Kick-off: two-axis positioning set with covered linear modules

Our customer assembles its own products and runs its own machines. Its fitters do all repairs, and every stopped cell is its loss. It wants a motor-driven two-axis set of linear modules under bellows covers, with a long axis on the machine bed and a short one across it. We expect to build 300 sets a year.

**Work**
- Travel: at least 280 mm on the short axis and 550 mm on the long one, both level.
- Tool: 30 kg, with its centre of mass up to 100 mm out from the tool face. That face stands upright and looks along the long travel.
- Any full move within 1 s, day and night. Repeatability 0.05 mm.
- If a drive fails at full speed, the carriage must be caught inside its axis.

**Fits**
- Tool: two rows of four M8, pitch 34, rows 208 apart along the short travel; two 8 mm dowels 90 apart, the first 45 from one row.
- Bed: two rows of six M8 holes, pitch 200, rows 120 apart, bolted from underneath; two 8 mm dowels 800 apart, in line with one row.
- Room: 1,250 x 200 mm on the bed, 1,150 mm across it, 420 mm above it.
- Tool cables and air tubes, up to 4 mm thick, must follow the short axis. The machine carries cables along the long one.
- Supply: 200 V, 800 W for both motors, from drives in the customer's cabinet.

**Surroundings and service**
- Dust and steel chips, no liquid.
- Neither axis over 40 kg, so that two fitters can lift it.
- Greasing and a motor change with hand tools, the axis staying on the machine. One end of each axis can be reached.

**Our side**
We are a machining and sheet-metal shop. There will be no dies or moulds for this job, and no shimming or scraping at assembly.

---

**What the long axis really carries**

I call the short axis X and the long one Y. X carries the 30 kg tool. Y carries the tool and all of X, for which I allow another 30 kg. Y therefore sets the drive, and I use the same drive in both.

The tool face must stand upright and look along Y. If X lay flat on Y's carriage, its tool face would look up and need an angle bracket, which would travel with the tool. I put the bracket on Y instead: an upright plate, 150 x 204 x 20, with two gussets behind it. X lies on its side against the plate, held by eight M10 screws and two dowels, which are fitted at the machine and do not come with the set. Its centre line is then 219 mm above the bed.

**Screw, belt or linear motor**

A linear motor's magnets would collect the steel chips. A belt is fast, but its stretch works against 0.05 mm. I choose a rolled ball screw, 20 mm in diameter. At its limit of 2,500 rpm a 10 mm lead gives 417 mm/s, so 550 mm would take 1.3 s. A 20 mm lead gives 833 mm/s.

Half of the 800 W goes to each axis: a 400 W servo with 1.27 N m rated and 3.82 N m peak. Thrust is 1.27 x 2π x 0.9 / 0.02 = 359 N, and 1,080 N at peak. Y moves 60 kg of load, 7 kg of carriage and about 16 kg of equivalent screw and rotor inertia, 83 kg in all. That gives 359 / 83 = 4.3 m/s². A 550 mm move takes 0.55 / 0.833 + 0.833 / 4.3 = 0.85 s, friction neglected. The rated torque is enough for this, so by its rating the motor can repeat it all day.

**Where the motor goes**

A motor behind the end plate would add about 90 mm of length and stand in the chips. Closed bellows need length at the end of travel anyway, so I lay the motor under them. It is 60 mm square on an axis 45 mm above the underside, and its pocket leaves 14 mm of the 20 mm base. The carriage has a tunnel 71 mm wide with its roof at 80 mm, so it passes over the drive housing, whose top is at 75. The pocket is open at the right end. With the end plate off, the motor slides out.

**A frame without shims**

An extruded trough needs a die. Milling it from one thick plate would turn 9.4 x 2.2 x 109 cm of aluminium, about 6 kg, into chips on Y alone. I use a flat 20 mm base with two bolted rail beams, 22 mm high, and a trough 94 mm wide between them. The beams also close the M8 mounting holes, which are tapped from below, so a finished axis is bolted down unopened. Steel is out: Y's base would weigh 30 kg by itself against 10 kg in 6061-T6.

Alignment comes from machining. The front beam has a shoulder for its rail, and the rear rail is set parallel to the front one. Each beam sits on two dowels, one of them in a slot that takes up pitch error. Drive housing and support block are dowelled to seats cut in one set-up of the base. The ball nut has 0.5 mm of play in its housing, centres itself on the screw and is tightened last, with the carriage at the motor's end.

**Guides**

Each axis has two size 20 rails and four blocks, 98 mm apart along the travel. On Y the tool's centre of mass is 88 + 110 + 100 = 298 mm ahead of the blocks' middle, and X's about 143 mm. The pitching moment is 294 N x (0.298 + 0.143) = 130 N m, or 660 N a block. The tool at the end of X's travel adds 210 N, and the weight 165 N. That makes about 1.0 kN, and about 1.7 kN, with 0.3 kN sideways, when Y stops at peak force, against a rating of 17.8 kN. When X stops at peak force, it pushes Y's carriage sideways with 36 kg x 22 m/s² = 800 N, most of it 298 mm ahead, which puts about 1.3 kN sideways and 0.6 kN up or down on a block. X's own guides carry less. A smaller rail might carry it, but size 20 also gives the M5 pattern that I want for the carriage.

**Running out of travel**

I give 330 and 630 mm between limit sensors, then 20 and 30 mm to the buffers. With 2 ms of delay, peak force stops X in 17 mm and Y in 28. Y's margin is thin: 5 kg more would use it up, and the limit sensors must then move in.

If nothing brakes, Y arrives with ½ x 83 x 0.833² = 29 J. Two polyurethane buffers at each end take it; I estimate 9 mm of squash at 8 kN, with 13 mm free. The right pair pushes on the drive housing, the left pair on the support block. That block's foot is only 25 mm long. The force acts 25 mm above the base, which puts about 4.7 kN into each of its two front M5 screws. The load also rides high: its 60 kg, slowed at 8,000 / 83 = 96 m/s² and 174 mm above the screw, lifts the two trailing blocks with 60 x 96 x 0.174 / 0.196 = 5.1 kN each, the overhang adds up to 0.7 kN, and only M5 screws hold the rails there. These are the weak links in the catch, and their screws' class and preload must be worked out. Both axes are level, so there is no holding brake.

**Keeping chips out**

Folded 304 side covers, 1 mm thick, have lips over the edges of flat pleated bellows. The bellows' stiffeners slide on folded strips inside the covers. Bars of 2 mm 5052 clamp the cuffs, with their screws 4 mm above the folds so that a key can reach them.

**Making and buying**

At 300 sets a year, plates, beams, carriages and housings are milled from 6061-T6, with threads and seats kept free of anodising so that they carry the earth. Covers, strips, flags and the chain tray are laser-cut and folded. Rails, blocks, screws, FK15 bearing units, motors, diaphragm couplings, bellows and drag chain are bought.

X's base runs 150 mm past its left end plate and has thirteen M5 and four M4 holes there.

**Cables**

The motor's leads plug into M12 sockets in the right end plate. Three slot sensors sit on the front beam; their leads leave Y through a third socket and X through a grommet. The tool's lines run in a chain of 30 mm bend radius, in a tray along X's upper side.

**Assembly and service**

Beams go on the base, then strips and rails. The complete drive is built on the bench, from support block to motor, and lowered on to four dowels. Blocks, carriage, end plates, bellows and covers follow.

For greasing, the fitter frees the bellows from the carriage and pushes them back; a groove under the carriage leads the gun to the nut. For a motor change he frees the right bellows, pulls the plugs, takes off the end plate, loosens the coupling through the housing's window, undoes the motor's four M4 screws and draws it out.

**Check against the brief**

- Travel: met, 330 and 630 mm.
- Tool load: met for the guides, by the sums above. In a stop at peak force the upright tips with about 160 N m, or 160 / (2 x 0.084) = 950 N on each outer gusset screw, and about 4.2 kN in a runaway catch; an M6 of class 8.8 bears 11.6 kN. The bracket's stiffness is to be tested.
- Move within 1 s: met by calculation for 550 mm, in 0.85 s. Not shown for all 630: 0.95 s, friction and settling neglected, so the margin is thin; 1.5 times the rated torque would give 0.88 s. Running day and night is to be tested, because the motor warms up under closed bellows.
- Repeatability: to be tested. Grade C7 limits the screw's lead, not the nut's play, which must be specified; each degree of warming lengthens Y's screw by 0.009 mm.
- Runaway catch: to be tested, on Y with full load, at the support block and the rail screws first, then on X. Its blow of an estimated 5.5 kN, five times peak force, twists Y's carriage with about 6.6 kN sideways on a block. Only friction, about 1 kN a screw, holds the rear rail, and the front one away from its shoulder, so both need side clamps first.
- Tool and bed patterns: met, with M8 rows 208 and 120 mm apart, pitches 34 and 200, and dowels 90 and 800 apart. The tool pattern lies 3.5 mm off the carriage's centre line.
- Room: met. Y takes 1,125 x 180 mm with its sockets and screw heads, which leaves 125 mm of length for the cabinet's plugs; X spans 1,005 mm, and the tray's edge is 379 mm above the bed.
- Tool lines: to be tested. The bend is 7.5 times a 4 mm tube, but the chain works on edge and its upper run may sag, and would then need a glide strip. The carriage has no bracket for the free end yet; the customer must be asked whether the tool can bring one.
- Supply: met, 2 x 400 W at 200 V.
- Mass: estimated at 30 and 35 kg, to be weighed.
- Dust and chips: to be tested. The bellows close the top only and would not stop liquid.
- Service: to be tested. Hex keys do for the screws, but I have no grease port outside, and on Y the right bellows' screws and two guide nipples lie under X, so they need a key and a nozzle that reach 110 mm in. A motor change needs about 120 mm free beyond the end.
- No dies or moulds: met, our pieces are milled or folded. No shims: open until base and beams have limits for height and flatness.

design.py (build123d, millimetres) builds the pieces and their assembly, and ends with product, the parts list, where each made piece names the folder of its shop programs. Its other words: bodies: what moves as one, the first standing still; joins: how the copies of a body hold; joints: a tree, each at 0 in the pose drawn; stops: copies that meet at the end of a range; couples: gears, screws, belts and cables; cables: drawn only; order: each copy with the way it comes from, and how far; show: about six seconds of the product at work; stands: false if it is held, hung or bolted down; mounted: what a wall, door or bench holds; slings: cloth or cord fast to two bodies; edge: stands at a table's edge; carries: the load of its use; yearly: how many are made in a year; spec: the ratings, loads, sizes and flows of such a product; drives: what moves each axis; tools: tool points with their payload; unit: two parts of one bought reducer or screw. Part 1 of 2:

FILE: design.py
"""Two bellows-covered ball screw modules of one XY set, side by side as they leave the bench.

At work Y is bolted to the machine, and X lies across it, on its side with the chain tray up, bolted and dowelled to Y's upright. X's carriage takes the tool."""

import math
from dataclasses import dataclass
from typing import NamedTuple

from build123d import *


# ---------------------------------------------------------------- sizes common to both units
BASE_T = 20
BASE_EDGE = 1  # chamfer round the base's top
END_T = 10
END_TOP = 108
END_SCREW_Z, END_SCREW_IN, END_SINK = 31, 10, 5.5  # height, distance from the side, counterbore
EDGE = 0.5  # chamfer on end plates, carriages and bracket; lead-in of bores
SHEET_T, SHEET_R = 1, 1  # covers, strips, flag and tray: thickness and inner bend radius
LIP_W = 11.5  # the covers' top lips
COVER_SCREW_ZS = (26, 36)  # heights of each pair
MOUNT_Y, MOUNT_PITCH, MOUNT_DOWEL_D = 60, 200, 8  # M8 and dowel holes to the machine, reached from below and closed by the beams

TROUGH = 47  # half the width between the rail beams
BEAM_TOP = 42  # the rails' seat
SHOULDER_W, SHOULDER_H = 3, 2.5  # the front rail's reference shoulder; the rear rail is set parallel to that rail
LEDGE_IN, BEAM_SINK = 9.5, 8  # line of screws and dowels, from the beam's outer face; counterbore
DOWEL_SLOT = 7.5  # a beam's second dowel stands in a slot, which takes up the error in their pitch
RAIL_IN = 29.5  # rail's axis from the beam's outer face
STRIP_TOP, STRIP_FOOT, STRIP_LIP, STRIP_SHORT = 77, 16, 4.5, 1  # bellows support strip

RAIL_W, RAIL_H, RAIL_WAIST = 20, 17.5, 14.6  # size 20 profile rail
RAIL_PITCH, RAIL_END, RAIL_HOLE, RAIL_HEAD, RAIL_SINK, RAIL_CAP_T = 60, 30, 6, 9.5, 8.5, 2.2  # its M5 holes and their caps
BLOCK_L, BLOCK_STEEL_L, BLOCK_W, BLOCK_H, BLOCK_GAP = 77.5, 50.5, 44, 30, 4.6  # size 20 square block
BLOCK_HOLES, BLOCK_THREAD, BLOCK_NIPPLE_Z = (36, 32), 6, 24  # the size 20 block's M5 pattern
BLOCK_X = 49  # each block's middle from that of all four

CARRIAGE_LOW = BEAM_TOP + BLOCK_H
CARRIAGE_TOP = 110
CARRIAGE_STEP = 92  # below this the carriage widens under the covers' lips
CARRIAGE_IN, STEP_IN = 13, 6.5  # top face and step from the unit's side
RIB_H = 4  # under the carriage's front edge: it is pushed against the front blocks' reference faces, and so runs square
CARRIAGE_SINK = 23  # depth of its counterbores
TUNNEL_HALF, TUNNEL_TOP = 35.5, 80  # passes over the drive
GREASE_WAY, GREASE_WAY_TOP = 18, 86  # in the tunnel's roof: a grease gun reaches the nut once the left bellows is pushed back
NUT_SCREWS = (28, 56)  # pattern of the nut housing's four M5

AXIS_Z = 45  # height of the ball screw
BALL_D, BALL_LEAD, BALL_RPM = 20, 20, 2500  # 20 x 20 ball screw
JOURNAL_D, JOURNAL_L, JOURNAL_THREAD, DRIVE_END_D, DRIVE_END_L, TAIL_L = 15, 47, 13, 12, 15, 13  # its ends, machined for an FK15 and a 6002
JOURNAL_TIGHT = 0.01  # the tail is ground to k5, so that the 6002's inner ring can't creep
TAIL_KEY, TAIL_KEY_L = 6, 8  # hexagon socket, which holds the screw against the lock nut's torque
GROOVE_D, GROOVE_W = 14.3, 1.1  # for a DIN 471 circlip 15 x 1
PASSAGE_D = 22  # where the screw runs through a wall
NUT_D, NUT_L, FLANGE_D, FLANGE_T, FLANGE_FLATS, NUT_PCD = 39, 47, 62, 10, 46, 50  # flanged ball nut
NUT_PLAY = 0.5  # in its housing: it centres itself on the screw, and is screwed fast last, with the carriage at the motor's end
BEARING_D, BEARING_W, RING_D = 32, 9, 20.4  # bearing 6002
FK_W, FK_CORNERS, FK_FLANGE_T, FK_PILOT, FK_PILOT_L, FK_PCD, FK_SLEEVE_L = 52, 63, 15, 40, 17, 50, 38  # FK15 fixed bearing unit
LOCK_NUT_W, LOCK_NUT_CORNERS, LOCK_NUT_L = 22, 28, 8  # its square nut, M15 x 1
COUPLING_D, COUPLING_L, COUPLING_HUB, COUPLING_AT = 34, 38, 13, 48  # and its place from the screw's shoulder
MOTOR_AT = 94  # the motor's face from the screw's shoulder
HOUSING_W, HOUSING_LOW, HOUSING_TOP = 62, 14, 75  # drive housing, between the FK15's flange and the motor
WINDOW, WINDOW_W, WINDOW_R = (40, 86), 36, 8.5  # over the coupling
HOUSING_SCREW_XS, HOUSING_SCREW_Y, HOUSING_SINK, HOUSING_DOWEL_X = (38, 72), 25, 21, 55  # its fixing
POCKET_W, POCKET_R, POCKET_AHEAD = 64, 8.5, 4  # in the base; open at the right end, where the motor is drawn out
MOTOR_W, MOTOR_L, MOTOR_FLANGE_T, MOTOR_PILOT, MOTOR_PILOT_L, MOTOR_PCD = 60, 88, 7, 50, 3, 70  # 60 mm servo flange
MOTOR_SHAFT_D, MOTOR_SHAFT_L, MOTOR_GAP = 14, 30, 4  # and the room behind the motor
MOTOR_NM, MOTOR_PEAK_NM, EFFICIENCY = 1.27, 3.82, 0.9  # 400 W motor and its screw
POWER_OUTLET, ENCODER_OUTLET = (22, 40, 58), (70, 38, 30)  # where the motor's leads leave it: x from its face, y and z
NUT_FACE, BUFFER_FACE, NUT_HOUSING_END, OVERHANG_LOW = -35, 7, 19, 60  # nut housing: the flange's seat, the face that meets the buffers, the top that reaches over them
NUT_HOUSING_W, NUT_HOUSING_WAIST, NUT_HOUSING_LOW, NUT_HOUSING_STEP, NUT_HOUSING_CORNER = 68, 62, 22, 56, 10  # its section
SUPPORT_L, SUPPORT_W, SUPPORT_FOOT_W, SUPPORT_FOOT_T, SUPPORT_TOP, SUPPORT_R = 25, 64, 92, 10, 68, 4  # support block
SUPPORT_SCREWS, SUPPORT_DOWEL_Y = (15, 81), 22  # four M5 and two dowels, which put it in line with the drive housing
SUPPORT_WALL, TAIL_INSET = 9, 12  # from the block's face to the bearing's seat, and to the bearing that floats in it
BUFFER_D, BUFFER_NOSE_D, BUFFER_H = 20, 15, 25  # a pair stops Y, loaded and unbraked (29 J), in 9 mm at 8 kN; 13 mm are free
BUFFER_THREAD, BUFFER_STUD, BUFFER_Y = 5, 8, 22  # their studs, on each side of the screw
BUFFER_PLATE_T, BUFFER_PLATE_W, BUFFER_PLATE_H, BUFFER_PLATE_SINK = 10, 64, 48, 5.5  # carries the right pair, on the FK15's flange

SENSOR_Z, SENSOR_SCREWS, SENSOR_EAR_T, HOME_OFFSET = 34, 19, 3, 60  # slot sensors
FLAG_L, FLAG_REACH, FLAG_TOP, FLAG_SCREW_Z, FLAG_SCREWS = 44, 9.5, 47, 42, 11  # keeps a limit tripped right into the buffers
FLAG_X = (NUT_FACE + BUFFER_FACE) / 2  # its middle, on the nut housing's side
CLIP_D, CLIP_W, CLIP_T, CLIP_BEND, CLIP_HOLE, CLIP_ARM, CLIP_END, CLIP_H = 7, 10, 1.2, 1, 4.4, 11.5, 16.5, 2.6  # nylon P-clips
CLIP_Y, RELIEF_Y, WASHER_T = -42, -50, 0.8  # they line the trough; the last, on the front beam, grips all three leads
SOCKET_Z, SOCKET_PANEL, SOCKET_RECESS, POWER_Y, ENCODER_Y, SWITCH_Y = 62, 3, 22, 73, 43, -45  # sockets in the right end plate
SOCKET_D, SOCKET_BODY, SOCKET_FRONT, SOCKET_BACK = 16, 8, 18, 12  # M12 feed-through with an M16 x 1.5 body; lengths from the panel's back
SOCKET_FLANGE, SOCKET_NUT = (20, 3), (19, 3)  # width and thickness of each
PLUG_THREAD, PLUG_NOSE, PLUG_D, PLUG_RING, PLUG_L, PLUG_TAIL_D = 12, 8, 16, 12, 38, 12  # M12 x 1 plug (IEC 61076-2)
EARTH_IN, EARTH_Y, TERMINAL_T, LOCK_WASHER_T = 90, 55, 0.8, 0.5  # earth screw on the rear beam; seats and threads are left bare, and carry it on
OUTER_EARTH = (0, 31)  # y and z of a second earth screw, outside the right end plate
LEAD_D, POWER_D, ENCODER_D, EARTH_D = 3.5, 6, 5, 2.5  # cables

FABRIC_T, FOLD_DROP, CREST_W, CUFF, BELLOWS_SIDE_GAP = 0.5, 1.5, 1.2, 3.5, 1  # bellows
BAR_T, BAR_LOW, BAR_YS, BAR_RISE = 2, 79, (-68, 0, 68), 4  # bellows bar; its screws stand BAR_RISE above the folds


@dataclass(frozen=True)
class Unit:
    """The sizes in which the two modules differ; x runs along the unit from its middle."""

    name: str
    at: tuple
    length: float
    width: float
    base: tuple  # from, to
    end_low: dict  # underside of each end plate
    cover_top: float
    cover_xs: tuple  # pairs of cover screws
    carriage: tuple  # its ends from the middle of the four blocks
    drawn: float  # where the blocks' middle stands
    stroke: float  # between the limit sensors
    folds: int
    fold_top: float
    end_bar_ys: tuple  # screws of the bellows bars on the end plates
    payload: float  # kg
    overtravel: float  # from limit sensor to buffer
    rail_from: float
    rail_holes: int
    beam_screws: tuple  # count, pitch
    strip_screws: tuple
    dowel_x: float
    mounts: int
    clip_xs: tuple
    relief_x: float

    place = property(lambda u: Location((u.at[0], u.at[1], 0), (0, 0, u.at[2])))
    inner = property(lambda u: u.length / 2 - END_T)  # inner face of an end plate
    wall = property(lambda u: u.width / 2 - SHEET_T)  # inner face of a cover
    rail_y = property(lambda u: u.wall - RAIL_IN)
    ledge_y = property(lambda u: u.wall - LEDGE_IN)
    rail_l = property(lambda u: (u.rail_holes - 1) * RAIL_PITCH + 2 * RAIL_END)
    rail_xs = property(lambda u: [u.rail_from + RAIL_END + k * RAIL_PITCH for k in range(u.rail_holes)])
    strip_half = property(lambda u: u.inner - STRIP_SHORT)
    top_half = property(lambda u: u.width / 2 - CARRIAGE_IN)
    step_half = property(lambda u: u.width / 2 - STEP_IN)
    bar_z = property(lambda u: u.fold_top + BAR_RISE)
    motor_x = property(lambda u: u.inner - MOTOR_GAP - MOTOR_L)
    datum = property(lambda u: u.motor_x - MOTOR_AT)  # the screw's shoulder at the fixed bearings
    right_stop = property(lambda u: u.datum - BUFFER_PLATE_T - BUFFER_H - BUFFER_FACE)
    left_stop = property(lambda u: u.right_stop - u.stroke - 2 * u.overtravel)
    support_x = property(lambda u: u.left_stop + NUT_FACE - FLANGE_T - BUFFER_H)  # face of the support block
    thread_l = property(lambda u: u.datum - u.support_x + TAIL_INSET)
    left_limit = property(lambda u: u.left_stop + u.overtravel + FLAG_X - FLAG_L / 2)
    sensor_xs = property(lambda u: (u.left_limit, u.left_limit + HOME_OFFSET, u.left_limit + u.stroke + FLAG_L))
    cuff_ys = property(lambda u: (u.end_bar_ys, BAR_YS, BAR_YS, u.end_bar_ys))  # screws of the bellows' four cuffs, from the left
    gaps = property(lambda u: ((-u.inner, u.drawn + u.carriage[0]), (u.drawn + u.carriage[1], u.inner)))  # closed by the bellows


FRONT, REAR = -1, 1
LEFT, RIGHT = -1, 1
SIDES = (-1, 1)
X_KG, Y_KG, TOOL_KG = 30, 35, 30  # the units' own masses, and the load on X's carriage
# With screw and rotor X moves 48 kg, and Y, which carries X and its load, 83 kg. Peak torque stops them from full speed in 17 and 28 mm, 2 ms of delay included.
X = Unit("X", at=(0, 0, 0), length=800, width=188, base=(-550, 390), end_low={LEFT: BASE_T, RIGHT: 0}, cover_top=95, cover_xs=(-361, -115, 131, 377),
         carriage=(-90, 140), drawn=-31, stroke=330, folds=36, fold_top=89, end_bar_ys=(-75, -32, 32, 75), payload=TOOL_KG, overtravel=20,
         rail_from=-335, rail_holes=10, beam_screws=(6, 130), strip_screws=(4, 170), dowel_x=290, mounts=4, clip_xs=(-100, 10, 120), relief_x=335)
Y = Unit("Y", at=(131, 600, -2), length=1110, width=176, base=(-545, 545), end_low={LEFT: 0, RIGHT: 0}, cover_top=105, cover_xs=(-530, -434, -191, 52, 295, 538),
         carriage=(-88, 88), drawn=-113, stroke=630, folds=35, fold_top=95, end_bar_ys=BAR_YS, payload=X_KG + TOOL_KG, overtravel=30,
         rail_from=-485, rail_holes=15, beam_screws=(8, 140), strip_screws=(5, 230), dowel_x=400, mounts=6, clip_xs=(-240, -70, 100, 270), relief_x=465)
UNITS = (X, Y)

# ---------------------------------------------------------------- sizes of X alone
BASE_CORNER = 10
OVERHANG_M5 = [(-535 + 24 * k, -54) for k in range(6)] + [(-511, -34), (-445, -34), (-494, -50), (-494, -86), (-510, 83.5), (-510, 73), (-444, 73)]
OVERHANG_M4 = [(x, y) for x in (-542, -522) for y in (-24, 61)]
TOOL_Y, TOOL_IN, TOOL_PITCH, TOOL_DOWEL_XS = 3.5, 11, 34, (-34, 56)  # M8 and dowel holes for the tool
UPPER_SCREWS, UPPER_Z = (7, 119), 50  # single row in the front cover
CLINCH_HOLE = 4.2  # M3 clinch nuts behind them
GROMMET_AT, GROMMET_HOLE = (379, 51), 12  # behind the chain's loop
STRIP_NOTCH = (369, 61)  # x and z of the corner that clears the grommet
TRAY, TRAY_W, TRAY_OUTER_H, TRAY_INNER_H, TRAY_CORNER = (-390, 455), 66, 14, 20, 2
TRAY_SCREWS, TRAY_SCREW_Z = (5, 160), 16
CHAIN_PITCH, CHAIN_H, CHAIN_W, CHEEK_T, CHAIN_BAR_T, CHAIN_PIN_D, CHAIN_KINK = 20, 20, 41, 2.4, 2, 6, 39
CHAIN_FROM, CHAIN_Y, CHAIN_LYING = -315, -129, 35
CHAIN_LOOP, CHAIN_END_ANGLE = (18, 57, 96, 135, 174, 204, 212, 213), 219  # heading of each raised link, and of the free end
CHAIN_END_L, CHAIN_END_T, CHAIN_STUDS = 40, 2.5, (24, 15)  # studs: from the first pin, and across
BENCH_EDGE = 205
LEAD_ENDS = [(352, -BENCH_EDGE - 12, -295), (322, -BENCH_EDGE - 12, -300), (338, -BENCH_EDGE - 14, -305)]  # they run on to the cabinet

# ---------------------------------------------------------------- sizes of Y alone; heights are above its carriage
UPRIGHT_T, UPRIGHT_H = 20, 204
UPRIGHT_X = Y.carriage[1] - UPRIGHT_T
UPRIGHT_HOLE_Y, UPRIGHT_HOLE_ZS, UPRIGHT_SINK = 37, (34, 84, 134, 184), 11  # eight M10 x 25 go through these into X's base
CROSS_DOWEL_ZS = (UPRIGHT_HOLE_ZS[0], UPRIGHT_HOLE_ZS[-1])  # two dowels 8 x 20 between the rows set X level
CROSS_Z = sum(CROSS_DOWEL_ZS) / 2  # where X's centre line then lies
UPRIGHT_SCREW_ZS, UPRIGHT_SCREW_SINK, UPRIGHT_DOWEL_Y = (25, 155), 7, 25
GUSSET_T, GUSSET_L, GUSSET_H, GUSSET_TOE, GUSSET_CREST = 20, 100, 195, 14, 5
GUSSET_Y = Y.top_half - GUSSET_T / 2
GUSSET_STEP, GUSSET_WINDOW, GUSSET_BACK, GUSSET_R = (-56, 64), (-55, 50), 10, 3.2  # corners from the upright's foot
GUSSET_SCREW_XS = (-64, -27)
GUSSET_ACCESS_D = 11  # lets the inner screw and its driver through the slope
CROSS_BAR_L, CROSS_BAR_W, CROSS_SCREW_Y, CROSS_SINK = 20, 92, 34, 12  # takes the left end plate's middle screw

# ---------------------------------------------------------------- holes
PITCH = {3: 0.5, 4: 0.7, 5: 0.8, 6: 1, 8: 1.25, 10: 1.5}
CORE = {3: 2.5, 4: 3.3, 5: 4.2, 6: 5, 8: 6.8, 10: 8.5}
CLEARANCE = {3: 3.4, 4: 4.5, 5: 5.5, 6: 6.6, 10: 11}
COUNTERBORE = {5: 9.5, 6: 11, 10: 17}
TIGHT, SLIP = -0.02, 0.02  # on the hole for a dowel or a pilot
REAM_STOCK, REAM_RUNOUT, DOWEL_LEAD = 0.2, 1.5, 0.4
DOWN, UP, EAST, WEST = (0, 0, -1), (0, 0, 1), (1, 0, 0), (-1, 0, 0)
TOP = (Align.CENTER, Align.CENTER, Align.MAX)
BOTTOM = (Align.CENTER, Align.CENTER, Align.MIN)


class Holes(NamedTuple):
    """Like holes that start at the points `at` and run along `way`."""

    kind: str
    d: float
    depth: float
    at: list
    way: tuple
    through: bool = False
    pilot: float = 0  # drill under a tap or reamer, and its depth
    pilot_depth: float = 0
    head: float = 0  # counterbore, and its depth
    sink: float = 0
    lead: float = 0  # lead-in chamfer


def tapped(m, depth, at, way=DOWN, through=False):
    return Holes("tap", m, depth, at, way, through, CORE[m], depth if through else depth + 3 * PITCH[m])


def clear(m, depth, at, way=DOWN, sink=0):
    return Holes("drill", CLEARANCE[m], depth, at, way, True, head=COUNTERBORE[m] if sink else 0, sink=sink)


def reamed(d, depth, at, way=DOWN, through=False):
    return Holes("ream", d, depth, at, way, through, round(d) - REAM_STOCK, depth if through else depth + REAM_RUNOUT, lead=DOWEL_LEAD)


def bored(d, depth, at, way, through=False):
    return Holes("bore", d, depth, at, way, through, lead=EDGE)


def milled(d, depth, at, way, through=False):
    return Holes("mill", d, depth, at, way, through)


def seats(holes, grip=0):
    """Where the heads of the screws bear: in the counterbore, or on a piece `grip` thick that lies over the hole."""
    way = Vector(holes.way)
    return [Plane(Vector(p) + way * (holes.sink - grip), z_dir=-way).location for p in holes.at]


def cut_holes(table):
    """Takes a table of holes out of the piece that is being built."""
    for h in table.values():
        with Locations(*seats(h, h.sink)):
            Cylinder(h.d / 2, h.depth, align=TOP, mode=Mode.SUBTRACT)
            if h.pilot_depth > h.depth:
                Cylinder(h.pilot / 2, h.pilot_depth, align=TOP, mode=Mode.SUBTRACT)
            if h.sink:
                Cylinder(h.head / 2, h.sink, align=TOP, mode=Mode.SUBTRACT)
            if h.lead:
                Cone(h.d / 2, h.d / 2 + h.lead, h.lead, align=TOP, mode=Mode.SUBTRACT)


def row(count, pitch):
    return [(k - (count - 1) / 2) * pitch for k in range(count)]


def corners(a, b):
    return [(s * a / 2, t * b / 2) for s in SIDES for t in SIDES]


def box_outline(x0, x1, y0, y1, r=0):
    return [(x0, y0, r), (x1, y0, r), (x1, y1, r), (x0, y1, r)]


def shape(outline, plane=Plane.XY):
    """A sketch through corners (u, v) or (u, v, radius), given anticlockwise."""
    with BuildSketch(plane) as sketch:
        Polygon(*[p[:2] for p in outline], align=None)
        for u, v, r in (p for p in outline if len(p) > 2 and p[2]):
            fillet(sketch.vertices().sort_by_distance((u, v, 0))[0], r)
    return sketch.sketch


def folded(path, length):
    """A sheet along x whose middle plane runs through the points (y, z), bent at each inner one."""
    with BuildPart() as sheet:
        with BuildSketch(Plane.YZ):
            with BuildLine():
                FilletPolyline(*path, radius=SHEET_R + SHEET_T / 2)
            trace(line_width=SHEET_T)
        extrude(amount=length / 2, both=True)
    return sheet.part


# ---------------------------------------------------------------- frame
def base_outline(u):
    (x0, x1), w, c = u.base, u.width / 2, BASE_CORNER
    if u is Y:
        return box_outline(x0, x1, -w, w)
    return [(x0 + c, -w), (x1, -w), (x1, w), (x0 + c, w), (x0, w - c), (x0, c - w)]


def pocket_outline(u):
    return box_outline(u.datum - POCKET_AHEAD, u.inner + 2 * POCKET_R, -POCKET_W / 2, POCKET_W / 2, POCKET_R)


def base_holes(u):
    floor = [(u.datum + x, y, HOUSING_LOW) for x, y, _ in drive_housing_holes()["fixing"].at]
    support = {name: [(u.support_x + x, y, BASE_T) for x, y, _ in h.at] for name, h in support_holes().items()}
    dowels = [(0, CROSS_Z - z) for z in CROSS_DOWEL_ZS] if u is X else [(t * u.dowel_x, -MOUNT_Y) for t in SIDES]
    holes = {
        "mounting": tapped(8, BASE_T, [(x, s * MOUNT_Y, 0) for s in SIDES for x in row(u.mounts, MOUNT_PITCH)], UP, through=True),
        "mounting dowels": reamed(MOUNT_DOWEL_D, BASE_T, [(x, y, 0) for x, y in dowels], UP, through=True),
        "beam screws": tapped(6, 13, [(x, s * u.ledge_y, BASE_T) for s in SIDES for x in row(*u.beam_screws)]),
        "beam dowels": reamed(6 + TIGHT, 10, [(t * u.dowel_x, s * u.ledge_y, BASE_T) for s in SIDES for t in SIDES]),
        "drive housing screws": tapped(5, HOUSING_LOW, floor, through=True),
        "drive housing dowels": reamed(5 + TIGHT, 8, [(u.datum + HOUSING_DOWEL_X, s * HOUSING_SCREW_Y, HOUSING_LOW) for s in SIDES]),
        "support block screws": tapped(5, 12, support["fixing"]),
        "support block dowels": reamed(5 + TIGHT, 8, support["dowels"]),
        "clip screws": tapped(4, 9, [(x, CLIP_Y + CLIP_ARM, BASE_T) for x in u.clip_xs]),
    }
    if u is X:
        holes["upright screws"] = tapped(10, BASE_T, [(s * UPRIGHT_HOLE_Y, CROSS_Z - z, 0) for s in SIDES for z in UPRIGHT_HOLE_ZS], UP, through=True)
        holes["overhang M5"] = tapped(5, 12, [(x, y, BASE_T) for x, y in OVERHANG_M5])
        holes["overhang M4"] = tapped(4, 8, [(x, y, BASE_T) for x, y in OVERHANG_M4])
        holes["tray screws"] = tapped(3, 6.5, [(x, -u.width / 2, TRAY_SCREW_Z) for x in row(*TRAY_SCREWS)], (0, 1, 0))
    else:
        holes["cross bar screws"] = tapped(5, 12, [(CROSS_BAR_L / 2 - u.inner, s * CROSS_SCREW_Y, BASE_T) for s in SIDES])
    return holes


def base(u):
    with BuildPart() as plate:
        extrude(shape(base_outline(u)), BASE_T)
        chamfer(plate.edges().group_by(Axis.Z)[-1], BASE_EDGE)
        extrude(shape(pocket_outline(u), Plane.XY.offset(HOUSING_LOW)), BASE_T, mode=Mode.SUBTRACT)
        cut_holes(base_holes(u))
    return plate.part


def make_x_base():
    return base(X)


def make_y_base():
    return base(Y)


def end_screw_y(u):
    return u.width / 2 - END_SCREW_IN


def beam_holes(u, side):
    ledge, height = side * u.ledge_y, BEAM_TOP - BASE_T
    holes = {
        "fixing": clear(6, height, [(x, ledge, BEAM_TOP) for x in row(*u.beam_screws)], sink=BEAM_SINK),
        "rail screws": tapped(5, 13, [(x, side * u.rail_y, BEAM_TOP) for x in u.rail_xs]),
        "strip screws": tapped(3, 6.5, [(x, ledge, BEAM_TOP) for x in row(*u.strip_screws)]),
        "dowel": reamed(6 + SLIP, 11, [(-u.dowel_x, ledge, BASE_T)], UP),
        "cover screws": tapped(3, 6.5, [(x, side * u.wall, z) for x in u.cover_xs for z in COVER_SCREW_ZS], (0, -side, 0)),
        "left end plate screw": tapped(5, 13, [(-u.inner, side * end_screw_y(u), END_SCREW_Z)], EAST),
        "right end plate screw": tapped(5, 13, [(u.inner, side * end_screw_y(u), END_SCREW_Z)], WEST),
    }
    if side == FRONT:
        holes["sensor screws"] = tapped(3, 6.5, [(x + dx, -TROUGH, SENSOR_Z) for x in u.sensor_xs for dx in row(2, SENSOR_SCREWS)], (0, -1, 0))
        holes["clip screw"] = tapped(4, 9, [(u.relief_x, RELIEF_Y - CLIP_ARM, BEAM_TOP)])
    else:
        holes["earth screw"] = tapped(4, 9, [(u.inner - EARTH_IN, EARTH_Y, BEAM_TOP)])
    return holes


def beam(u, side):
    table = beam_holes(u, side)
    with BuildPart() as bar:
        with Locations((0, side * (TROUGH + u.wall) / 2, BASE_T)):
            Box(2 * u.inner, u.wall - TROUGH, BEAM_TOP - BASE_T, align=BOTTOM)
        if side == FRONT:
            with Locations((0, side * (u.rail_y + (RAIL_W + SHOULDER_W) / 2), BEAM_TOP)):  # the size 20 rail is seated against it
                Box(2 * u.inner, SHOULDER_W, SHOULDER_H, align=BOTTOM)
        with BuildSketch(Plane.XY.offset(BASE_T)), Locations((u.dowel_x, side * u.ledge_y)):
            SlotOverall(DOWEL_SLOT, table["dowel"].d)
        extrude(amount=table["dowel"].depth, mode=Mode.SUBTRACT)
        chamfer(bar.faces().sort_by(Axis.Z)[0].inner_wires()[0].edges(), DOWEL_LEAD)
        cut_holes(table)
    return bar.part


def make_x_front_beam():
    return beam(X, FRONT)


def make_x_rear_beam():
    return beam(X, REAR)


def make_y_front_beam():
    return beam(Y, FRONT)


def make_y_rear_beam():
    return beam(Y, REAR)


def cross_bar_holes():
    return {
        "fixing": clear(5, BEAM_TOP - BASE_T, [(CROSS_BAR_L / 2, s * CROSS_SCREW_Y, BEAM_TOP) for s in SIDES], sink=CROSS_SINK),
        "end plate screw": tapped(5, 13, [(0, 0, END_SCREW_Z)], EAST),
    }


def make_cross_bar():
    with BuildPart() as bar:
        with Locations((CROSS_BAR_L / 2, 0, BASE_T)):
            Box(CROSS_BAR_L, CROSS_BAR_W, BEAM_TOP - BASE_T, align=BOTTOM)
        cut_holes(cross_bar_holes())
    return bar.part


def end_plate_holes(u, end):
    """The plate's inner face lies on x = 0."""
    out, inward = (end, 0, 0), (-end, 0, 0)
    ys = [s * end_screw_y(u) for s in SIDES] + [0] * (u is Y and end == LEFT)
    holes = {
        "fixing": clear(5, END_T, [(end * END_T, y, END_SCREW_Z) for y in ys], inward, END_SINK),
        "bellows screws": tapped(3, 6.5, [(0, y, u.bar_z) for y in u.end_bar_ys], out),
    }
    if end == RIGHT:
        at = [(0, y, SOCKET_Z) for y in socket_ys(u)]
        holes["socket recesses"] = milled(SOCKET_RECESS, END_T - SOCKET_PANEL, at, out)  # thin the plate to the M12 sockets' clamping length
        holes["sockets"] = milled(SOCKET_D + 0.2, END_T, at, out, through=True)
        holes["earth screw"] = tapped(4, END_T, [(END_T, *OUTER_EARTH)], inward, through=True)
    return holes


def socket_ys(u):
    return [POWER_Y, ENCODER_Y] + [SWITCH_Y] * (u is Y)


def end_plate(u, end):
    with BuildPart() as plate:
        with Locations((end * END_T / 2, 0, END_TOP)):
            Box(END_T, u.width, END_TOP - u.end_low[end], align=TOP)
        chamfer(plate.edges().filter_by(Axis.X, reverse=True), EDGE)
        cut_holes(end_plate_holes(u, end))
    return plate.part


def make_x_left_end_plate():
    return end_plate(X, LEFT)


def make_x_right_end_plate():
    return end_plate(X, RIGHT)


def make_y_left_end_plate():
    return end_plate(Y, LEFT)


def make_y_right_end_plate():
    return end_plate(Y, RIGHT)


# ---------------------------------------------------------------- sheet metal
def cover_path(u, side):
    y, z = side * (u.width - SHEET_T) / 2, u.cover_top - SHEET_T / 2
    return [(y, BASE_T), (y, z), (side * (u.width / 2 - LIP_W), z)]


def cover_holes(u, side):
    y, inward = side * u.width / 2, (0, -side, 0)
    holes = {"fixing": clear(3, SHEET_T, [(x, y, z) for x in u.cover_xs for z in COVER_SCREW_ZS], inward)}
    if u is X and side == FRONT:
        holes["strip screws"] = clear(3, SHEET_T, [(x, y, UPPER_Z) for x in row(*UPPER_SCREWS)], inward)
        holes["grommet"] = milled(GROMMET_HOLE, SHEET_T, [(GROMMET_AT[0], y, GROMMET_AT[1])], inward, True)
    return holes


def cover(u, side):
    with BuildPart() as sheet:
        add(folded(cover_path(u, side), 2 * u.inner))
        cut_holes(cover_holes(u, side))
    return sheet.part


def make_x_front_cover():
    return cover(X, FRONT)


def make_x_rear_cover():
    return cover(X, REAR)


def make_y_front_cover():
    return cover(Y, FRONT)


def make_y_rear_cover():
    return cover(Y, REAR)


def strip_path():
    """The strip's back lies on y = 0, against the cover."""
    y, low, high = SHEET_T / 2, BEAM_TOP + SHEET_T / 2, STRIP_TOP - SHEET_T / 2
    return [(STRIP_FOOT, low), (y, low), (y, high), (STRIP_LIP, high)]


def strip_holes(u):
    holes = {"fixing": clear(3, SHEET_T, [(x, LEDGE_IN, BEAM_TOP + SHEET_T) for x in row(*u.strip_screws)])}
    if u is X:
        holes["clinch nuts"] = milled(CLINCH_HOLE, SHEET_T, [(x, SHEET_T, UPPER_Z) for x in row(*UPPER_SCREWS)], (0, -1, 0), True)
    return holes


def strip(u):
    with BuildPart() as sheet:
        add(folded(strip_path(), 2 * u.strip_half))
        if u is X:
            extrude(shape(box_outline(STRIP_NOTCH[0], u.inner, 0, STRIP_NOTCH[1]), Plane.XZ), STRIP_FOOT, both=True, mode=Mode.SUBTRACT)
        cut_holes(strip_holes(u))
    return sheet.part


def make_x_support_strip():
    return strip(X)


def make_y_support_strip():
    return strip(Y)


def tray_path():
    """The inner wall lies on y = 0, against the base."""
    a, b, z = -SHEET_T / 2, SHEET_T / 2 - TRAY_W, SHEET_T / 2
    return [(b, TRAY_OUTER_H), (b, z), (a, z), (a, TRAY_INNER_H)]


def tray_holes():
    middle = sum(TRAY) / 2
    return {
        "fixing": clear(3, SHEET_T, [(x - middle, -SHEET_T, TRAY_SCREW_Z) for x in row(*TRAY_SCREWS)], (0, 1, 0)),
        "chain studs": milled(4, SHEET_T, [(CHAIN_FROM - CHAIN_STUDS[0] - middle, CHAIN_Y + X.width / 2 + y, SHEET_T) for y in row(2, CHAIN_STUDS[1])], DOWN, True),
    }


def make_chain_tray():
    with BuildPart() as sheet:
        add(folded(tray_path(), TRAY[1] - TRAY[0]))
        fillet(sheet.edges().filter_by(Axis.Y).group_by(SortBy.LENGTH)[0], TRAY_CORNER)  # the walls' free corners
        cut_holes(tray_holes())
    return sheet.part


def flag_path():
    y = -(NUT_HOUSING_WAIST + SHEET_T) / 2
    return [(y, FLAG_TOP), (y, SENSOR_Z), (-NUT_HOUSING_WAIST / 2 - FLAG_REACH, SENSOR_Z)]


def flag_holes():
    return {"fixing": clear(3, SHEET_T, [(x, -NUT_HOUSING_WAIST / 2 - SHEET_T, FLAG_SCREW_Z) for x in row(2, FLAG_SCREWS)], (0, 1, 0))}


def make_flag():
    with BuildPart() as sheet:
        add(folded(flag_path(), FLAG_L))
        cut_holes(flag_holes())
    return sheet.part


def bar_outline(u):
    """The bar lies flat, with its screws on y = 0."""
    return box_outline(1 - u.top_half, u.top_half - 1, BAR_LOW - u.bar_z, BAR_RISE, 1.5)


def bar_holes(ys):
    return {"fixing": clear(3, BAR_T, [(y, 0, BAR_T) for y in ys])}


def bellows_bar(u, ys):
    with BuildPart() as bar:
        extrude(shape(bar_outline(u)), BAR_T)
        cut_holes(bar_holes(ys))
    return bar.part


def make_x_bellows_bar():
    return bellows_bar(X, BAR_YS)


def make_x_end_bar():
    return bellows_bar(X, X.end_bar_ys)


def make_y_bellows_bar():
    return bellows_bar(Y, BAR_YS)


# ---------------------------------------------------------------- carriages and bracket
def carriage_holes(u):
    blocks = [(t * BLOCK_X + x, s * u.rail_y + y, CARRIAGE_TOP) for s in SIDES for t in SIDES for x, y in corners(*BLOCK_HOLES)]
    holes = {
        "block screws": clear(5, CARRIAGE_TOP - CARRIAGE_LOW, blocks, sink=CARRIAGE_SINK),  # the outer counterbores notch the edge
        "nut housing screws": clear(5, CARRIAGE_TOP - TUNNEL_TOP, [(x, y, CARRIAGE_TOP) for x, y in corners(*NUT_SCREWS)], sink=CARRIAGE_SINK),
        "nut housing dowels": reamed(5 + SLIP, 9, [(0, y, TUNNEL_TOP) for y in row(2, NUT_SCREWS[1])], UP),
        "left bellows screws": tapped(3, 6.5, [(u.carriage[0], y, u.bar_z) for y in BAR_YS], EAST),
        "right bellows screws": tapped(3, 6.5, [(u.carriage[1], y, u.bar_z) for y in BAR_YS], WEST),
    }
    if u is X:
        holes["tool screws"] = tapped(8, 16, [(x, TOOL_Y + y, CARRIAGE_TOP) for x in (u.carriage[0] + TOOL_IN, u.carriage[1] - TOOL_IN) for y in row(4, TOOL_PITCH)])
        holes["tool dowels"] = reamed(8, 12, [(x, TOOL_Y, CARRIAGE_TOP) for x in TOOL_DOWEL_XS])
    else:
        holes["gusset screws"] = tapped(6, 18, [(UPRIGHT_X + x, s * GUSSET_Y, CARRIAGE_TOP) for s in SIDES for x in GUSSET_SCREW_XS])
        holes["upright dowels"] = reamed(6 + TIGHT, 10, [(UPRIGHT_X + UPRIGHT_T / 2, s * UPRIGHT_DOWEL_Y, CARRIAGE_TOP) for s in SIDES])
    return holes


def grease_way(u):
    """From beyond the carriage's left end to over the nut's nipple."""
    half = GREASE_WAY / 2
    return box_outline(u.carriage[0] - GREASE_WAY, half + NUT_FACE - FLANGE_T / 2, -half, half, half - 0.5)


def rib_outline(u):
    return box_outline(*u.carriage, -u.step_half, -u.rail_y - BLOCK_W / 2)


def carriage(u):
    length = u.carriage[1] - u.carriage[0]
    with BuildPart() as block:
        with Locations((sum(u.carriage) / 2, 0, CARRIAGE_LOW)):
            Box(length, 2 * u.top_half, CARRIAGE_TOP - CARRIAGE_LOW, align=BOTTOM)
            Box(length, 2 * u.step_half, CARRIAGE_STEP - CARRIAGE_LOW, align=BOTTOM)
            Box(length, 2 * TUNNEL_HALF, TUNNEL_TOP - CARRIAGE_LOW, align=BOTTOM, mode=Mode.SUBTRACT)
        extrude(shape(rib_outline(u), Plane.XY.offset(CARRIAGE_LOW)), -RIB_H)
        extrude(shape(grease_way(u), Plane.XY.offset(TUNNEL_TOP)), GREASE_WAY_TOP - TUNNEL_TOP, mode=Mode.SUBTRACT)
        chamfer(block.edges().group_by(Axis.Z)[-1], EDGE)
        cut_holes(carriage_holes(u))
    return block.part


def make_x_carriage():
    return carriage(X)


def make_y_carriage():
    return carriage(Y)


def upright_holes():
    """The upright stands on z = 0, with the gussets' side on x = 0."""
    return {
        "X's screws": clear(10, UPRIGHT_T, [(0, s * UPRIGHT_HOLE_Y, z) for s in SIDES for z in UPRIGHT_HOLE_ZS], EAST, UPRIGHT_SINK),
        "X's dowels": reamed(MOUNT_DOWEL_D + TIGHT, 10, [(UPRIGHT_T, 0, z) for z in CROSS_DOWEL_ZS], WEST),
        "gusset screws": clear(6, UPRIGHT_T, [(UPRIGHT_T, s * GUSSET_Y, z) for s in SIDES for z in UPRIGHT_SCREW_ZS], WEST, UPRIGHT_SCREW_SINK),
        "dowels": reamed(6 + SLIP, 11, [(UPRIGHT_T / 2, s * UPRIGHT_DOWEL_Y, 0) for s in SIDES], UP),
    }


def make_upright():
    with BuildPart() as plate:
        with Locations((UPRIGHT_T / 2, 0, 0)):
            Box(UPRIGHT_T, 2 * Y.top_half, UPRIGHT_H, align=BOTTOM)
        chamfer(plate.edges().filter_by(Axis.X, reverse=True), EDGE)
        cut_holes(upright_holes())
    return plate.part


GUSSET_SLOPE = (GUSSET_H - GUSSET_TOE) / (GUSSET_L - GUSSET_CREST)


def slope_z(x):
    return GUSSET_TOE + (x + GUSSET_L) * GUSSET_SLOPE


def gusset_outline():
    """In x and z, from the upright's foot."""
    x, z = GUSSET_STEP
    return [(-GUSSET_L, 0), (0, 0), (0, GUSSET_H), (-GUSSET_CREST, GUSSET_H), (x, slope_z(x)), (x, z, GUSSET_R),
            ((z - GUSSET_TOE) / GUSSET_SLOPE - GUSSET_L, z), (-GUSSET_L, GUSSET_TOE)]


def gusset_window():
    x, z = GUSSET_WINDOW
    return [(x, z, GUSSET_R), (-GUSSET_BACK, z, GUSSET_R), (-GUSSET_BACK, z + (-GUSSET_BACK - x) * GUSSET_SLOPE, GUSSET_R)]


def gusset_holes():
    outer, inner = GUSSET_SCREW_XS
    entry = slope_z(inner + GUSSET_ACCESS_D / 2)
    return {
        "outer screw": clear(6, GUSSET_STEP[1], [(outer, 0, 0)], UP),
        "inner screw": clear(6, GUSSET_WINDOW[1], [(inner, 0, 0)], UP),
        "upright screws": tapped(6, 14, [(0, 0, z) for z in UPRIGHT_SCREW_ZS], WEST),
        "access": Holes("plunge", GUSSET_ACCESS_D, entry - GUSSET_STEP[1], [(inner, 0, entry)], DOWN),
    }


def make_gusset():
    with BuildPart() as plate:
        extrude(shape(gusset_outline(), Plane.XZ), GUSSET_T / 2, both=True)
        extrude(shape(gusset_window(), Plane.XZ), GUSSET_T / 2, both=True, mode=Mode.SUBTRACT)
        cut_holes(gusset_holes())
    return plate.part


# ---------------------------------------------------------------- the drive's housings
def nut_spots():
    """The four screws of the 20 x 20 ball nut's flange, in y and z from its axis."""
    return corners(NUT_PCD * math.cos(math.radians(30)), NUT_PCD * math.sin(math.radians(30)))


def nut_housing_outline():
    w, n, c, low, step = NUT_HOUSING_W / 2, NUT_HOUSING_WAIST / 2, NUT_HOUSING_CORNER, NUT_HOUSING_LOW, NUT_HOUSING_STEP
    half = [(n - c, low), (n, low + c), (n, step, 12), (w, step + 9), (w, TUNNEL_TOP)]
    return half + [(-p[0], *p[1:]) for p in reversed(half)]


def on_screw(x):
    return [(x, 0, AXIS_Z)]


def bolt_square(x, pcd, axis_z=AXIS_Z):
    """Four holes on a circle about the screw."""
    return [(x, y, axis_z + z) for y, z in corners(pcd / math.sqrt(2), pcd / math.sqrt(2))]


def buffer_spots(x):
    return [(x, s * BUFFER_Y, AXIS_Z) for s in SIDES]


def nut_housing_holes():
    return {
        "ball nut seat": milled(NUT_D + NUT_PLAY, NUT_L - FLANGE_T + NUT_PLAY, on_screw(NUT_FACE), EAST)._replace(lead=EDGE),
        "screw's passage": milled(PASSAGE_D, BUFFER_FACE - NUT_FACE, on_screw(NUT_FACE), EAST, through=True),
        "ball nut screws": tapped(5, 12, [(NUT_FACE, y, AXIS_Z + z) for y, z in nut_spots()], EAST),
        "carriage screws": tapped(5, 14.5, [(x, y, TUNNEL_TOP) for x, y in corners(*NUT_SCREWS)]),
        "dowels": reamed(5 + TIGHT, 8, [(0, y, TUNNEL_TOP) for y in row(2, NUT_SCREWS[1])]),
        "flag screws": tapped(3, 6.5, [(FLAG_X + x, -NUT_HOUSING_WAIST / 2, FLAG_SCREW_Z) for x in row(2, FLAG_SCREWS)], (0, 1, 0)),
    }


def make_nut_housing():
    with BuildPart() as block:
        extrude(shape(nut_housing_outline(), Plane.YZ.offset(NUT_FACE)), NUT_HOUSING_END - NUT_FACE)
        extrude(shape(box_outline(BUFFER_FACE, NUT_HOUSING_END, NUT_HOUSING_LOW, OVERHANG_LOW), Plane.XZ), NUT_HOUSING_W, both=True, mode=Mode.SUBTRACT)
        cut_holes(nut_housing_holes())
    return block.part


def window_outline():
    return box_outline(*WINDOW, -WINDOW_W / 2, WINDOW_W / 2, WINDOW_R)


def drive_housing_holes():
    """x runs from the screw's shoulder to the motor's face."""
    return {
        "fixing": clear(5, HOUSING_TOP - HOUSING_LOW, [(x, s * HOUSING_SCREW_Y, HOUSING_TOP) for x in HOUSING_SCREW_XS for s in SIDES], sink=HOUSING_SINK),
        "dowels": reamed(5 + SLIP, 9, [(HOUSING_DOWEL_X, s * HOUSING_SCREW_Y, HOUSING_LOW) for s in SIDES], UP),
        "bore": bored(FK_PILOT + SLIP, MOTOR_AT - FK_FLANGE_T, on_screw(FK_FLANGE_T), EAST, through=True),  # takes the FK15's pilot, and the coupling behind it
        "bearing unit screws": tapped(5, 12.5, bolt_square(FK_FLANGE_T, FK_PCD), EAST),
        "motor pilot": bored(MOTOR_PILOT + SLIP, MOTOR_PILOT_L + 1, on_screw(MOTOR_AT), WEST),  # 60 mm servo flange
        "motor screws": tapped(4, 11, bolt_square(MOTOR_AT, MOTOR_PCD), WEST),
    }


def make_drive_housing():
    with BuildPart() as block:
        with Locations(((FK_FLANGE_T + MOTOR_AT) / 2, 0, HOUSING_LOW)):
            Box(MOTOR_AT - FK_FLANGE_T, HOUSING_W, HOUSING_TOP - HOUSING_LOW, align=BOTTOM)
        extrude(shape(window_outline(), Plane.XY.offset(AXIS_Z)), HOUSING_TOP, mode=Mode.SUBTRACT)  # reaches the coupling's screws
        cut_holes(drive_housing_holes())
    return block.part


def buffer_plate_holes():
    """Its back lies on x = 0, against the FK15's flange."""
    face = -BUFFER_PLATE_T
    return {
        "screw's passage": milled(PASSAGE_D, BUFFER_PLATE_T, on_screw(face), EAST, through=True),
        "fixing": clear(5, BUFFER_PLATE_T, bolt_square(face, FK_PCD), EAST, BUFFER_PLATE_SINK),
        "buffer studs": tapped(BUFFER_THREAD, BUFFER_PLATE_T, buffer_spots(face), EAST, through=True),
    }


def make_buffer_plate():
    with BuildPart() as plate:
        with Locations(*on_screw(-BUFFER_PLATE_T / 2)):
            Box(BUFFER_PLATE_T, BUFFER_PLATE_W, BUFFER_PLATE_H)
        cut_holes(buffer_plate_holes())
    return plate.part


def support_outline():
    foot, w, step = SUPPORT_FOOT_W / 2, SUPPORT_W / 2, BASE_T + SUPPORT_FOOT_T
    half = [(foot, BASE_T), (foot, step), (w, step, SUPPORT_R), (w, SUPPORT_TOP, SUPPORT_R)]
    return half + [(-p[0], *p[1:]) for p in reversed(half)]


def support_holes():
    """The face toward the nut lies on x = 0."""
    middle = -SUPPORT_L / 2
    return {
        "bearing seat": bored(BEARING_D + SLIP, SUPPORT_L - SUPPORT_WALL, on_screw(-SUPPORT_L), EAST),  # the 6002 floats in it
        "screw's passage": milled(PASSAGE_D, SUPPORT_L, on_screw(-SUPPORT_L), EAST, through=True),
        "buffer studs": tapped(BUFFER_THREAD, BUFFER_STUD + 2, buffer_spots(0), WEST),
        "fixing": clear(5, SUPPORT_FOOT_T, [(middle + x, y, BASE_T) for x, y in corners(*SUPPORT_SCREWS)], UP),
        "dowels": reamed(5 + SLIP, 9, [(middle, s * SUPPORT_DOWEL_Y, BASE_T) for s in SIDES], UP),
    }


def make_support_block():
    with BuildPart() as block:
        extrude(shape(support_outline(), Plane.YZ), -SUPPORT_L)
        cut_holes(support_holes())
    return block.part


# ---------------------------------------------------------------- bought: guides and drive
def rail_section(play):
    w, n, h = RAIL_W / 2 + play, RAIL_WAIST / 2 + play, RAIL_H
    half = [(w, -play), (w, 0.45 * h), (n, 0.58 * h), (n, 0.68 * h), (w, 0.8 * h), (w, 0.95 * h + play), (w - 0.05 * h, h + play)]
    return shape(half + [(-y, z) for y, z in reversed(half)], Plane.YZ)


def rail(u):
    with BuildPart() as bar:
        extrude(rail_section(0), u.rail_l / 2, both=True)
        with Locations((0, 0, RAIL_H)), GridLocations(RAIL_PITCH, 1, u.rail_holes, 1):
            CounterBoreHole(RAIL_HOLE / 2, RAIL_HEAD / 2, RAIL_SINK)
    return bar.part


def make_x_rail():
    return rail(X)


def make_y_rail():
    return rail(Y)


def make_rail_cap():
    with BuildPart() as cap:
        Cylinder(RAIL_HEAD / 2, RAIL_CAP_T, align=TOP)
    return cap.part


def block_holes():
    return {
        "carriage screws": Holes("tap", 5, BLOCK_THREAD, [(x, y, BLOCK_H) for x, y in corners(*BLOCK_HOLES)], DOWN),
        "grease nipple": Holes("tap", 6, 7.5, [(BLOCK_L / 2, 0, BLOCK_NIPPLE_Z)], WEST),  # reached with the guide maker's slim nozzle
    }


def make_guide_block():
    with BuildPart() as block:
        with Locations((0, 0, BLOCK_GAP)):
            Box(BLOCK_STEEL_L, BLOCK_W, BLOCK_H - BLOCK_GAP, align=BOTTOM)
            chamfer(block.edges().filter_by(Axis.X).group_by(Axis.Z)[-1], 0.6)
            Box(BLOCK_L, BLOCK_W - 1.4, BLOCK_H - BLOCK_GAP - 1.2, align=BOTTOM)  # ball returns and end seals
        extrude(rail_section(0.1), BLOCK_L, both=True, mode=Mode.SUBTRACT)
        cut_holes(block_holes())
    return block.part


NIPPLE_THREAD = 5.5
NIPPLE_HEAD = [(3, 0), (2.45, 1.4), (2.45, 2.8), (3.25, 3.8), (3.25, 4.9), (1.6, 7.5), (0, 7.5)]  # DIN 71412 cone, from its foot


def make_block_nipple():
    foot = 3
    with BuildPart() as nipple:
        Cylinder(3, NIPPLE_THREAD, align=TOP)
        with BuildSketch():
            RegularPolygon(3.5, 6, major_radius=False, rotation=30)
        extrude(amount=foot)
        revolve(shape([(0, foot), *[(r, foot + z) for r, z in NIPPLE_HEAD]], Plane.XZ), Axis.Z)
    return nipple.part


def make_nut_nipple():
    """Its head points along +x."""
    body, height, foot = 12.5, 8, 4.5
    head = Plane((0, 0, height), x_dir=(0, 0, -1), z_dir=EAST)
    with BuildPart() as nipple:
        Cylinder(3, NIPPLE_THREAD, align=TOP)
        chamfer(nipple.edges().group_by(Axis.Z)[0], 0.6)
        with BuildSketch():
            RegularPolygon(4.5, 6, major_radius=False, rotation=30)
        extrude(amount=body)
        revolve(shape([(0, 0), (3, 0), *[(r, foot + z) for r, z in NIPPLE_HEAD]], Plane(head.origin, x_dir=head.x_dir, z_dir=(0, -1, 0))), Axis(head.origin, EAST))
        with Locations(head.offset(foot + NIPPLE_HEAD[-1][1])):
            Cylinder(1, 1, mode=Mode.SUBTRACT)
            with Locations((0, 0, -0.9)):
                Sphere(0.9)  # the ball that closes it
        with Locations((0, 0, height)):
            Cylinder(1.25, NIPPLE_THREAD + height, align=TOP, mode=Mode.SUBTRACT)
    return nipple.part


def ball_screw(u):
    """Along z, with the fixed bearings' shoulder on z = 0 and the ball thread below it."""
    with BuildPart() as screw:
        Cylinder(BALL_D / 2, u.thread_l, align=TOP)
        chamfer(screw.edges().filter_by(GeomType.CIRCLE), EDGE)
        Cylinder(JOURNAL_D / 2, JOURNAL_L, align=BOTTOM)
        Cylinder(DRIVE_END_D / 2, JOURNAL_L + DRIVE_END_L, align=BOTTOM)
        Cylinder(JOURNAL_D / 2, u.thread_l + TAIL_L, align=TOP)
        with Locations((0, 0, -u.thread_l - BEARING_W)):  # seat of the 6002
            Cylinder((JOURNAL_D + JOURNAL_TIGHT) / 2, BEARING_W, align=BOTTOM)
        ends = screw.edges().filter_by(GeomType.CIRCLE).sort_by(Axis.Z)
        chamfer([ends[0], ends[-1]], EDGE)
        with BuildSketch(Plane.XY.offset(-u.thread_l - BEARING_W)):  # circlip groove
            Circle(JOURNAL_D)
            Circle(GROOVE_D / 2, mode=Mode.SUBTRACT)
        extrude(amount=-GROOVE_W, mode=Mode.SUBTRACT)
        with BuildSketch(Plane.XY.offset(-u.thread_l - TAIL_L)):
            RegularPolygon(TAIL_KEY / 2, 6, major_radius=False)
        extrude(amount=TAIL_KEY_L, mode=Mode.SUBTRACT)
    return screw.part


def make_x_ball_screw():
    return ball_screw(X)


def make_y_ball_screw():
    return ball_screw(Y)


def ball_nut_holes():
    return {
        "fixing": clear(5, FLANGE_T, [(-FLANGE_T, y, z) for y, z in nut_spots()], EAST),
        "grease nipple": Holes("tap", 6, 7.5, [(-FLANGE_T / 2, 0, FLANGE_FLATS / 2)], DOWN),
    }

def make_ball_nut():
    """Along x, with the flange's seating face on x = 0."""
    with BuildPart() as nut:
        with BuildSketch(Plane.YZ):
            Circle(FLANGE_D / 2)
            Rectangle(FLANGE_D + 1, FLANGE_FLATS, mode=Mode.INTERSECT)
        extrude(amount=-FLANGE_T)
        with Locations(Plane.YZ):
            Cylinder(NUT_D / 2, NUT_L - FLANGE_T, align=BOTTOM)
            chamfer(nut.edges().group_by(Axis.X)[-1], 0.8)
            Cylinder(BALL_D / 2 + 0.1, 2 * NUT_L, mode=Mode.SUBTRACT)
        cut_holes(ball_nut_holes())
    return nut.part


def ring(outside, bore, width):
    with BuildPart() as part:
        Cylinder(outside / 2, width, align=BOTTOM)
        Hole(bore / 2)
        chamfer(part.edges().filter_by(GeomType.CIRCLE), 0.3)
    return part.part


def make_inner_ring():
    return ring(RING_D, JOURNAL_D, BEARING_W)


def make_outer_ring():
    return ring(BEARING_D, RING_D + 0.1, BEARING_W)


def make_fixed_bearing_unit():
    """Along x, with its flange's face at the screw's shoulder."""
    with BuildPart() as unit:  # housing, lid, seals and outer rings are one solid
        with BuildSketch(Plane.YZ):
            Rectangle(FK_W, FK_W)
            Circle(FK_CORNERS / 2, mode=Mode.INTERSECT)
        extrude(amount=FK_FLANGE_T)
        with Locations(Plane.YZ.offset(FK_FLANGE_T)):
            Cylinder(FK_PILOT / 2, FK_PILOT_L, align=BOTTOM)
            chamfer(unit.edges().group_by(Axis.X)[-1], EDGE)
            Hole((RING_D + 0.1) / 2)
        cut_holes({"fixing": clear(5, FK_FLANGE_T, bolt_square(0, FK_PCD, 0), EAST)})
    return unit.part


def make_fixed_bearing_sleeve():
    """The unit's inner rings and the two collars on which its seals run."""
    return ring(RING_D, JOURNAL_D, FK_SLEEVE_L)


def make_lock_nut():
    with BuildPart() as nut:
        with BuildSketch():
            Rectangle(LOCK_NUT_W, LOCK_NUT_W)
            Circle(LOCK_NUT_CORNERS / 2, mode=Mode.INTERSECT)
            Circle(JOURNAL_D / 2, mode=Mode.SUBTRACT)
        extrude(amount=LOCK_NUT_L)
    return nut.part


def make_circlip():
    inner, lug = GROOVE_D / 2, 3.6
    with BuildPart() as clip:
        with BuildSketch():
            with Locations((0, 0.44)):
                Circle(inner + 1.76)
            with Locations((0, -0.6 * inner)):
                Rectangle(10.1, inner + lug, align=(Align.CENTER, Align.MAX))
            Circle(inner + lug, mode=Mode.INTERSECT)
            Circle(inner, mode=Mode.SUBTRACT)
            Rectangle(3.3, 2 * JOURNAL_D, align=(Align.CENTER, Align.MAX), mode=Mode.SUBTRACT)
            with Locations((-3.35, -8.4), (3.35, -8.4)):
                Circle(0.85, mode=Mode.SUBTRACT)
        extrude(amount=1)
    return clip.part


def make_coupling():
    with BuildPart() as coupling:
        Cylinder(COUPLING_D / 2 - 2, COUPLING_L, align=BOTTOM)  # diaphragm packs
        with Locations((0, 0, 0), (0, 0, COUPLING_L - COUPLING_HUB)):
            Cylinder(COUPLING_D / 2, COUPLING_HUB, align=BOTTOM)
        with Locations((0, 0, COUPLING_L / 2)):
            Cylinder(COUPLING_D / 2, 5)
            Cylinder(MOTOR_SHAFT_D / 2 + 1, COUPLING_L - 2 * COUPLING_HUB, mode=Mode.SUBTRACT)
            Cylinder(DRIVE_END_D / 2, COUPLING_L / 2, align=TOP, mode=Mode.SUBTRACT)
            Cylinder(MOTOR_SHAFT_D / 2, COUPLING_L / 2, align=BOTTOM, mode=Mode.SUBTRACT)
        with Locations((0, 10, 4.5), (0, 10, COUPLING_L - 4.5)):  # slit and clamp screw of each hub
            Box(1, 14, 9, mode=Mode.SUBTRACT)
            with Locations(Location((-4, 1, 0), (0, -90, 0))):
                Cylinder(3, 12, align=BOTTOM, mode=Mode.SUBTRACT)
                Cylinder(2.75, 3, align=BOTTOM)
                Cylinder(1.5, 10, align=TOP)
    return coupling.part


ROTOR_D, ROTOR_FROM, ROTOR_L = 34, 14, 46  # a medium-inertia rotor: Y's full load has 16 times its inertia


def make_servo_motor():
    """Along x, with the flange's face on x = 0 and the shaft toward -x."""
    with BuildPart() as case:
        with BuildSketch(Plane.YZ):
            RectangleRounded(MOTOR_W, MOTOR_W, 4)
        extrude(amount=MOTOR_L)
        with BuildSketch(Plane.YZ.offset(MOTOR_FLANGE_T)):  # corner reliefs for the screws
            with Locations(*corners(MOTOR_W, MOTOR_W)):
                RectangleRounded(20, 20, 4.5)
        extrude(amount=MOTOR_L, mode=Mode.SUBTRACT)
        with BuildSketch(Plane.YZ.offset(MOTOR_L - 26)):  # seam of the encoder's cap
            Rectangle(2 * MOTOR_W, 2 * MOTOR_W)
            Rectangle(MOTOR_W - 1, MOTOR_W - 1, mode=Mode.SUBTRACT)
        extrude(amount=1, mode=Mode.SUBTRACT)
        with Locations((POWER_OUTLET[0], MOTOR_W / 2, POWER_OUTLET[2] - AXIS_Z)):
            Box(18, 2 * (POWER_OUTLET[1] - MOTOR_W / 2), 12)
        with Locations((ENCODER_OUTLET[0], MOTOR_W / 2, ENCODER_OUTLET[2] - AXIS_Z)):
            Box(12, 2 * (ENCODER_OUTLET[1] - MOTOR_W / 2) + 10, 10, align=(Align.MIN, Align.CENTER, Align.CENTER))
        with Locations(Plane.YZ):
            Cylinder(MOTOR_PILOT / 2, MOTOR_PILOT_L, align=TOP)
            Cylinder(MOTOR_SHAFT_D / 2 + 0.05, 2 * (ROTOR_FROM + ROTOR_L + 8), mode=Mode.SUBTRACT)
            with Locations((0, 0, ROTOR_FROM - 0.1)):
                Cylinder(ROTOR_D / 2 + 0.5, ROTOR_L + 0.2, align=BOTTOM, mode=Mode.SUBTRACT)
        cut_holes({"fixing": clear(4, MOTOR_FLANGE_T, bolt_square(0, MOTOR_PCD, 0), EAST)})
    return case.part


def make_servo_rotor():
    with BuildPart() as rotor:
        with Locations((0, 0, -MOTOR_SHAFT_L)):
            Cylinder(MOTOR_SHAFT_D / 2, MOTOR_SHAFT_L + ROTOR_FROM + ROTOR_L + 7, align=BOTTOM)
        chamfer(rotor.edges().group_by(Axis.Z)[0], EDGE)
        with Locations((0, 0, ROTOR_FROM)):
            Cylinder(ROTOR_D / 2, ROTOR_L, align=BOTTOM)
    return rotor.part


def make_buffer_stud():
    with BuildPart() as stud:
        Cylinder(BUFFER_THREAD / 2, BUFFER_STUD, align=TOP)
        Cylinder(BUFFER_D / 2 - 1, 1.5, align=BOTTOM)
    return stud.part


def make_buffer():
    with BuildPart() as rubber:
        Cone(BUFFER_D / 2, BUFFER_NOSE_D / 2, BUFFER_H, align=BOTTOM)
        fillet(rubber.edges().group_by(Axis.Z)[-1], 0.9)
        Cylinder(BUFFER_D / 2 - 1, 1.5, align=BOTTOM, mode=Mode.SUBTRACT)
    return rubber.part
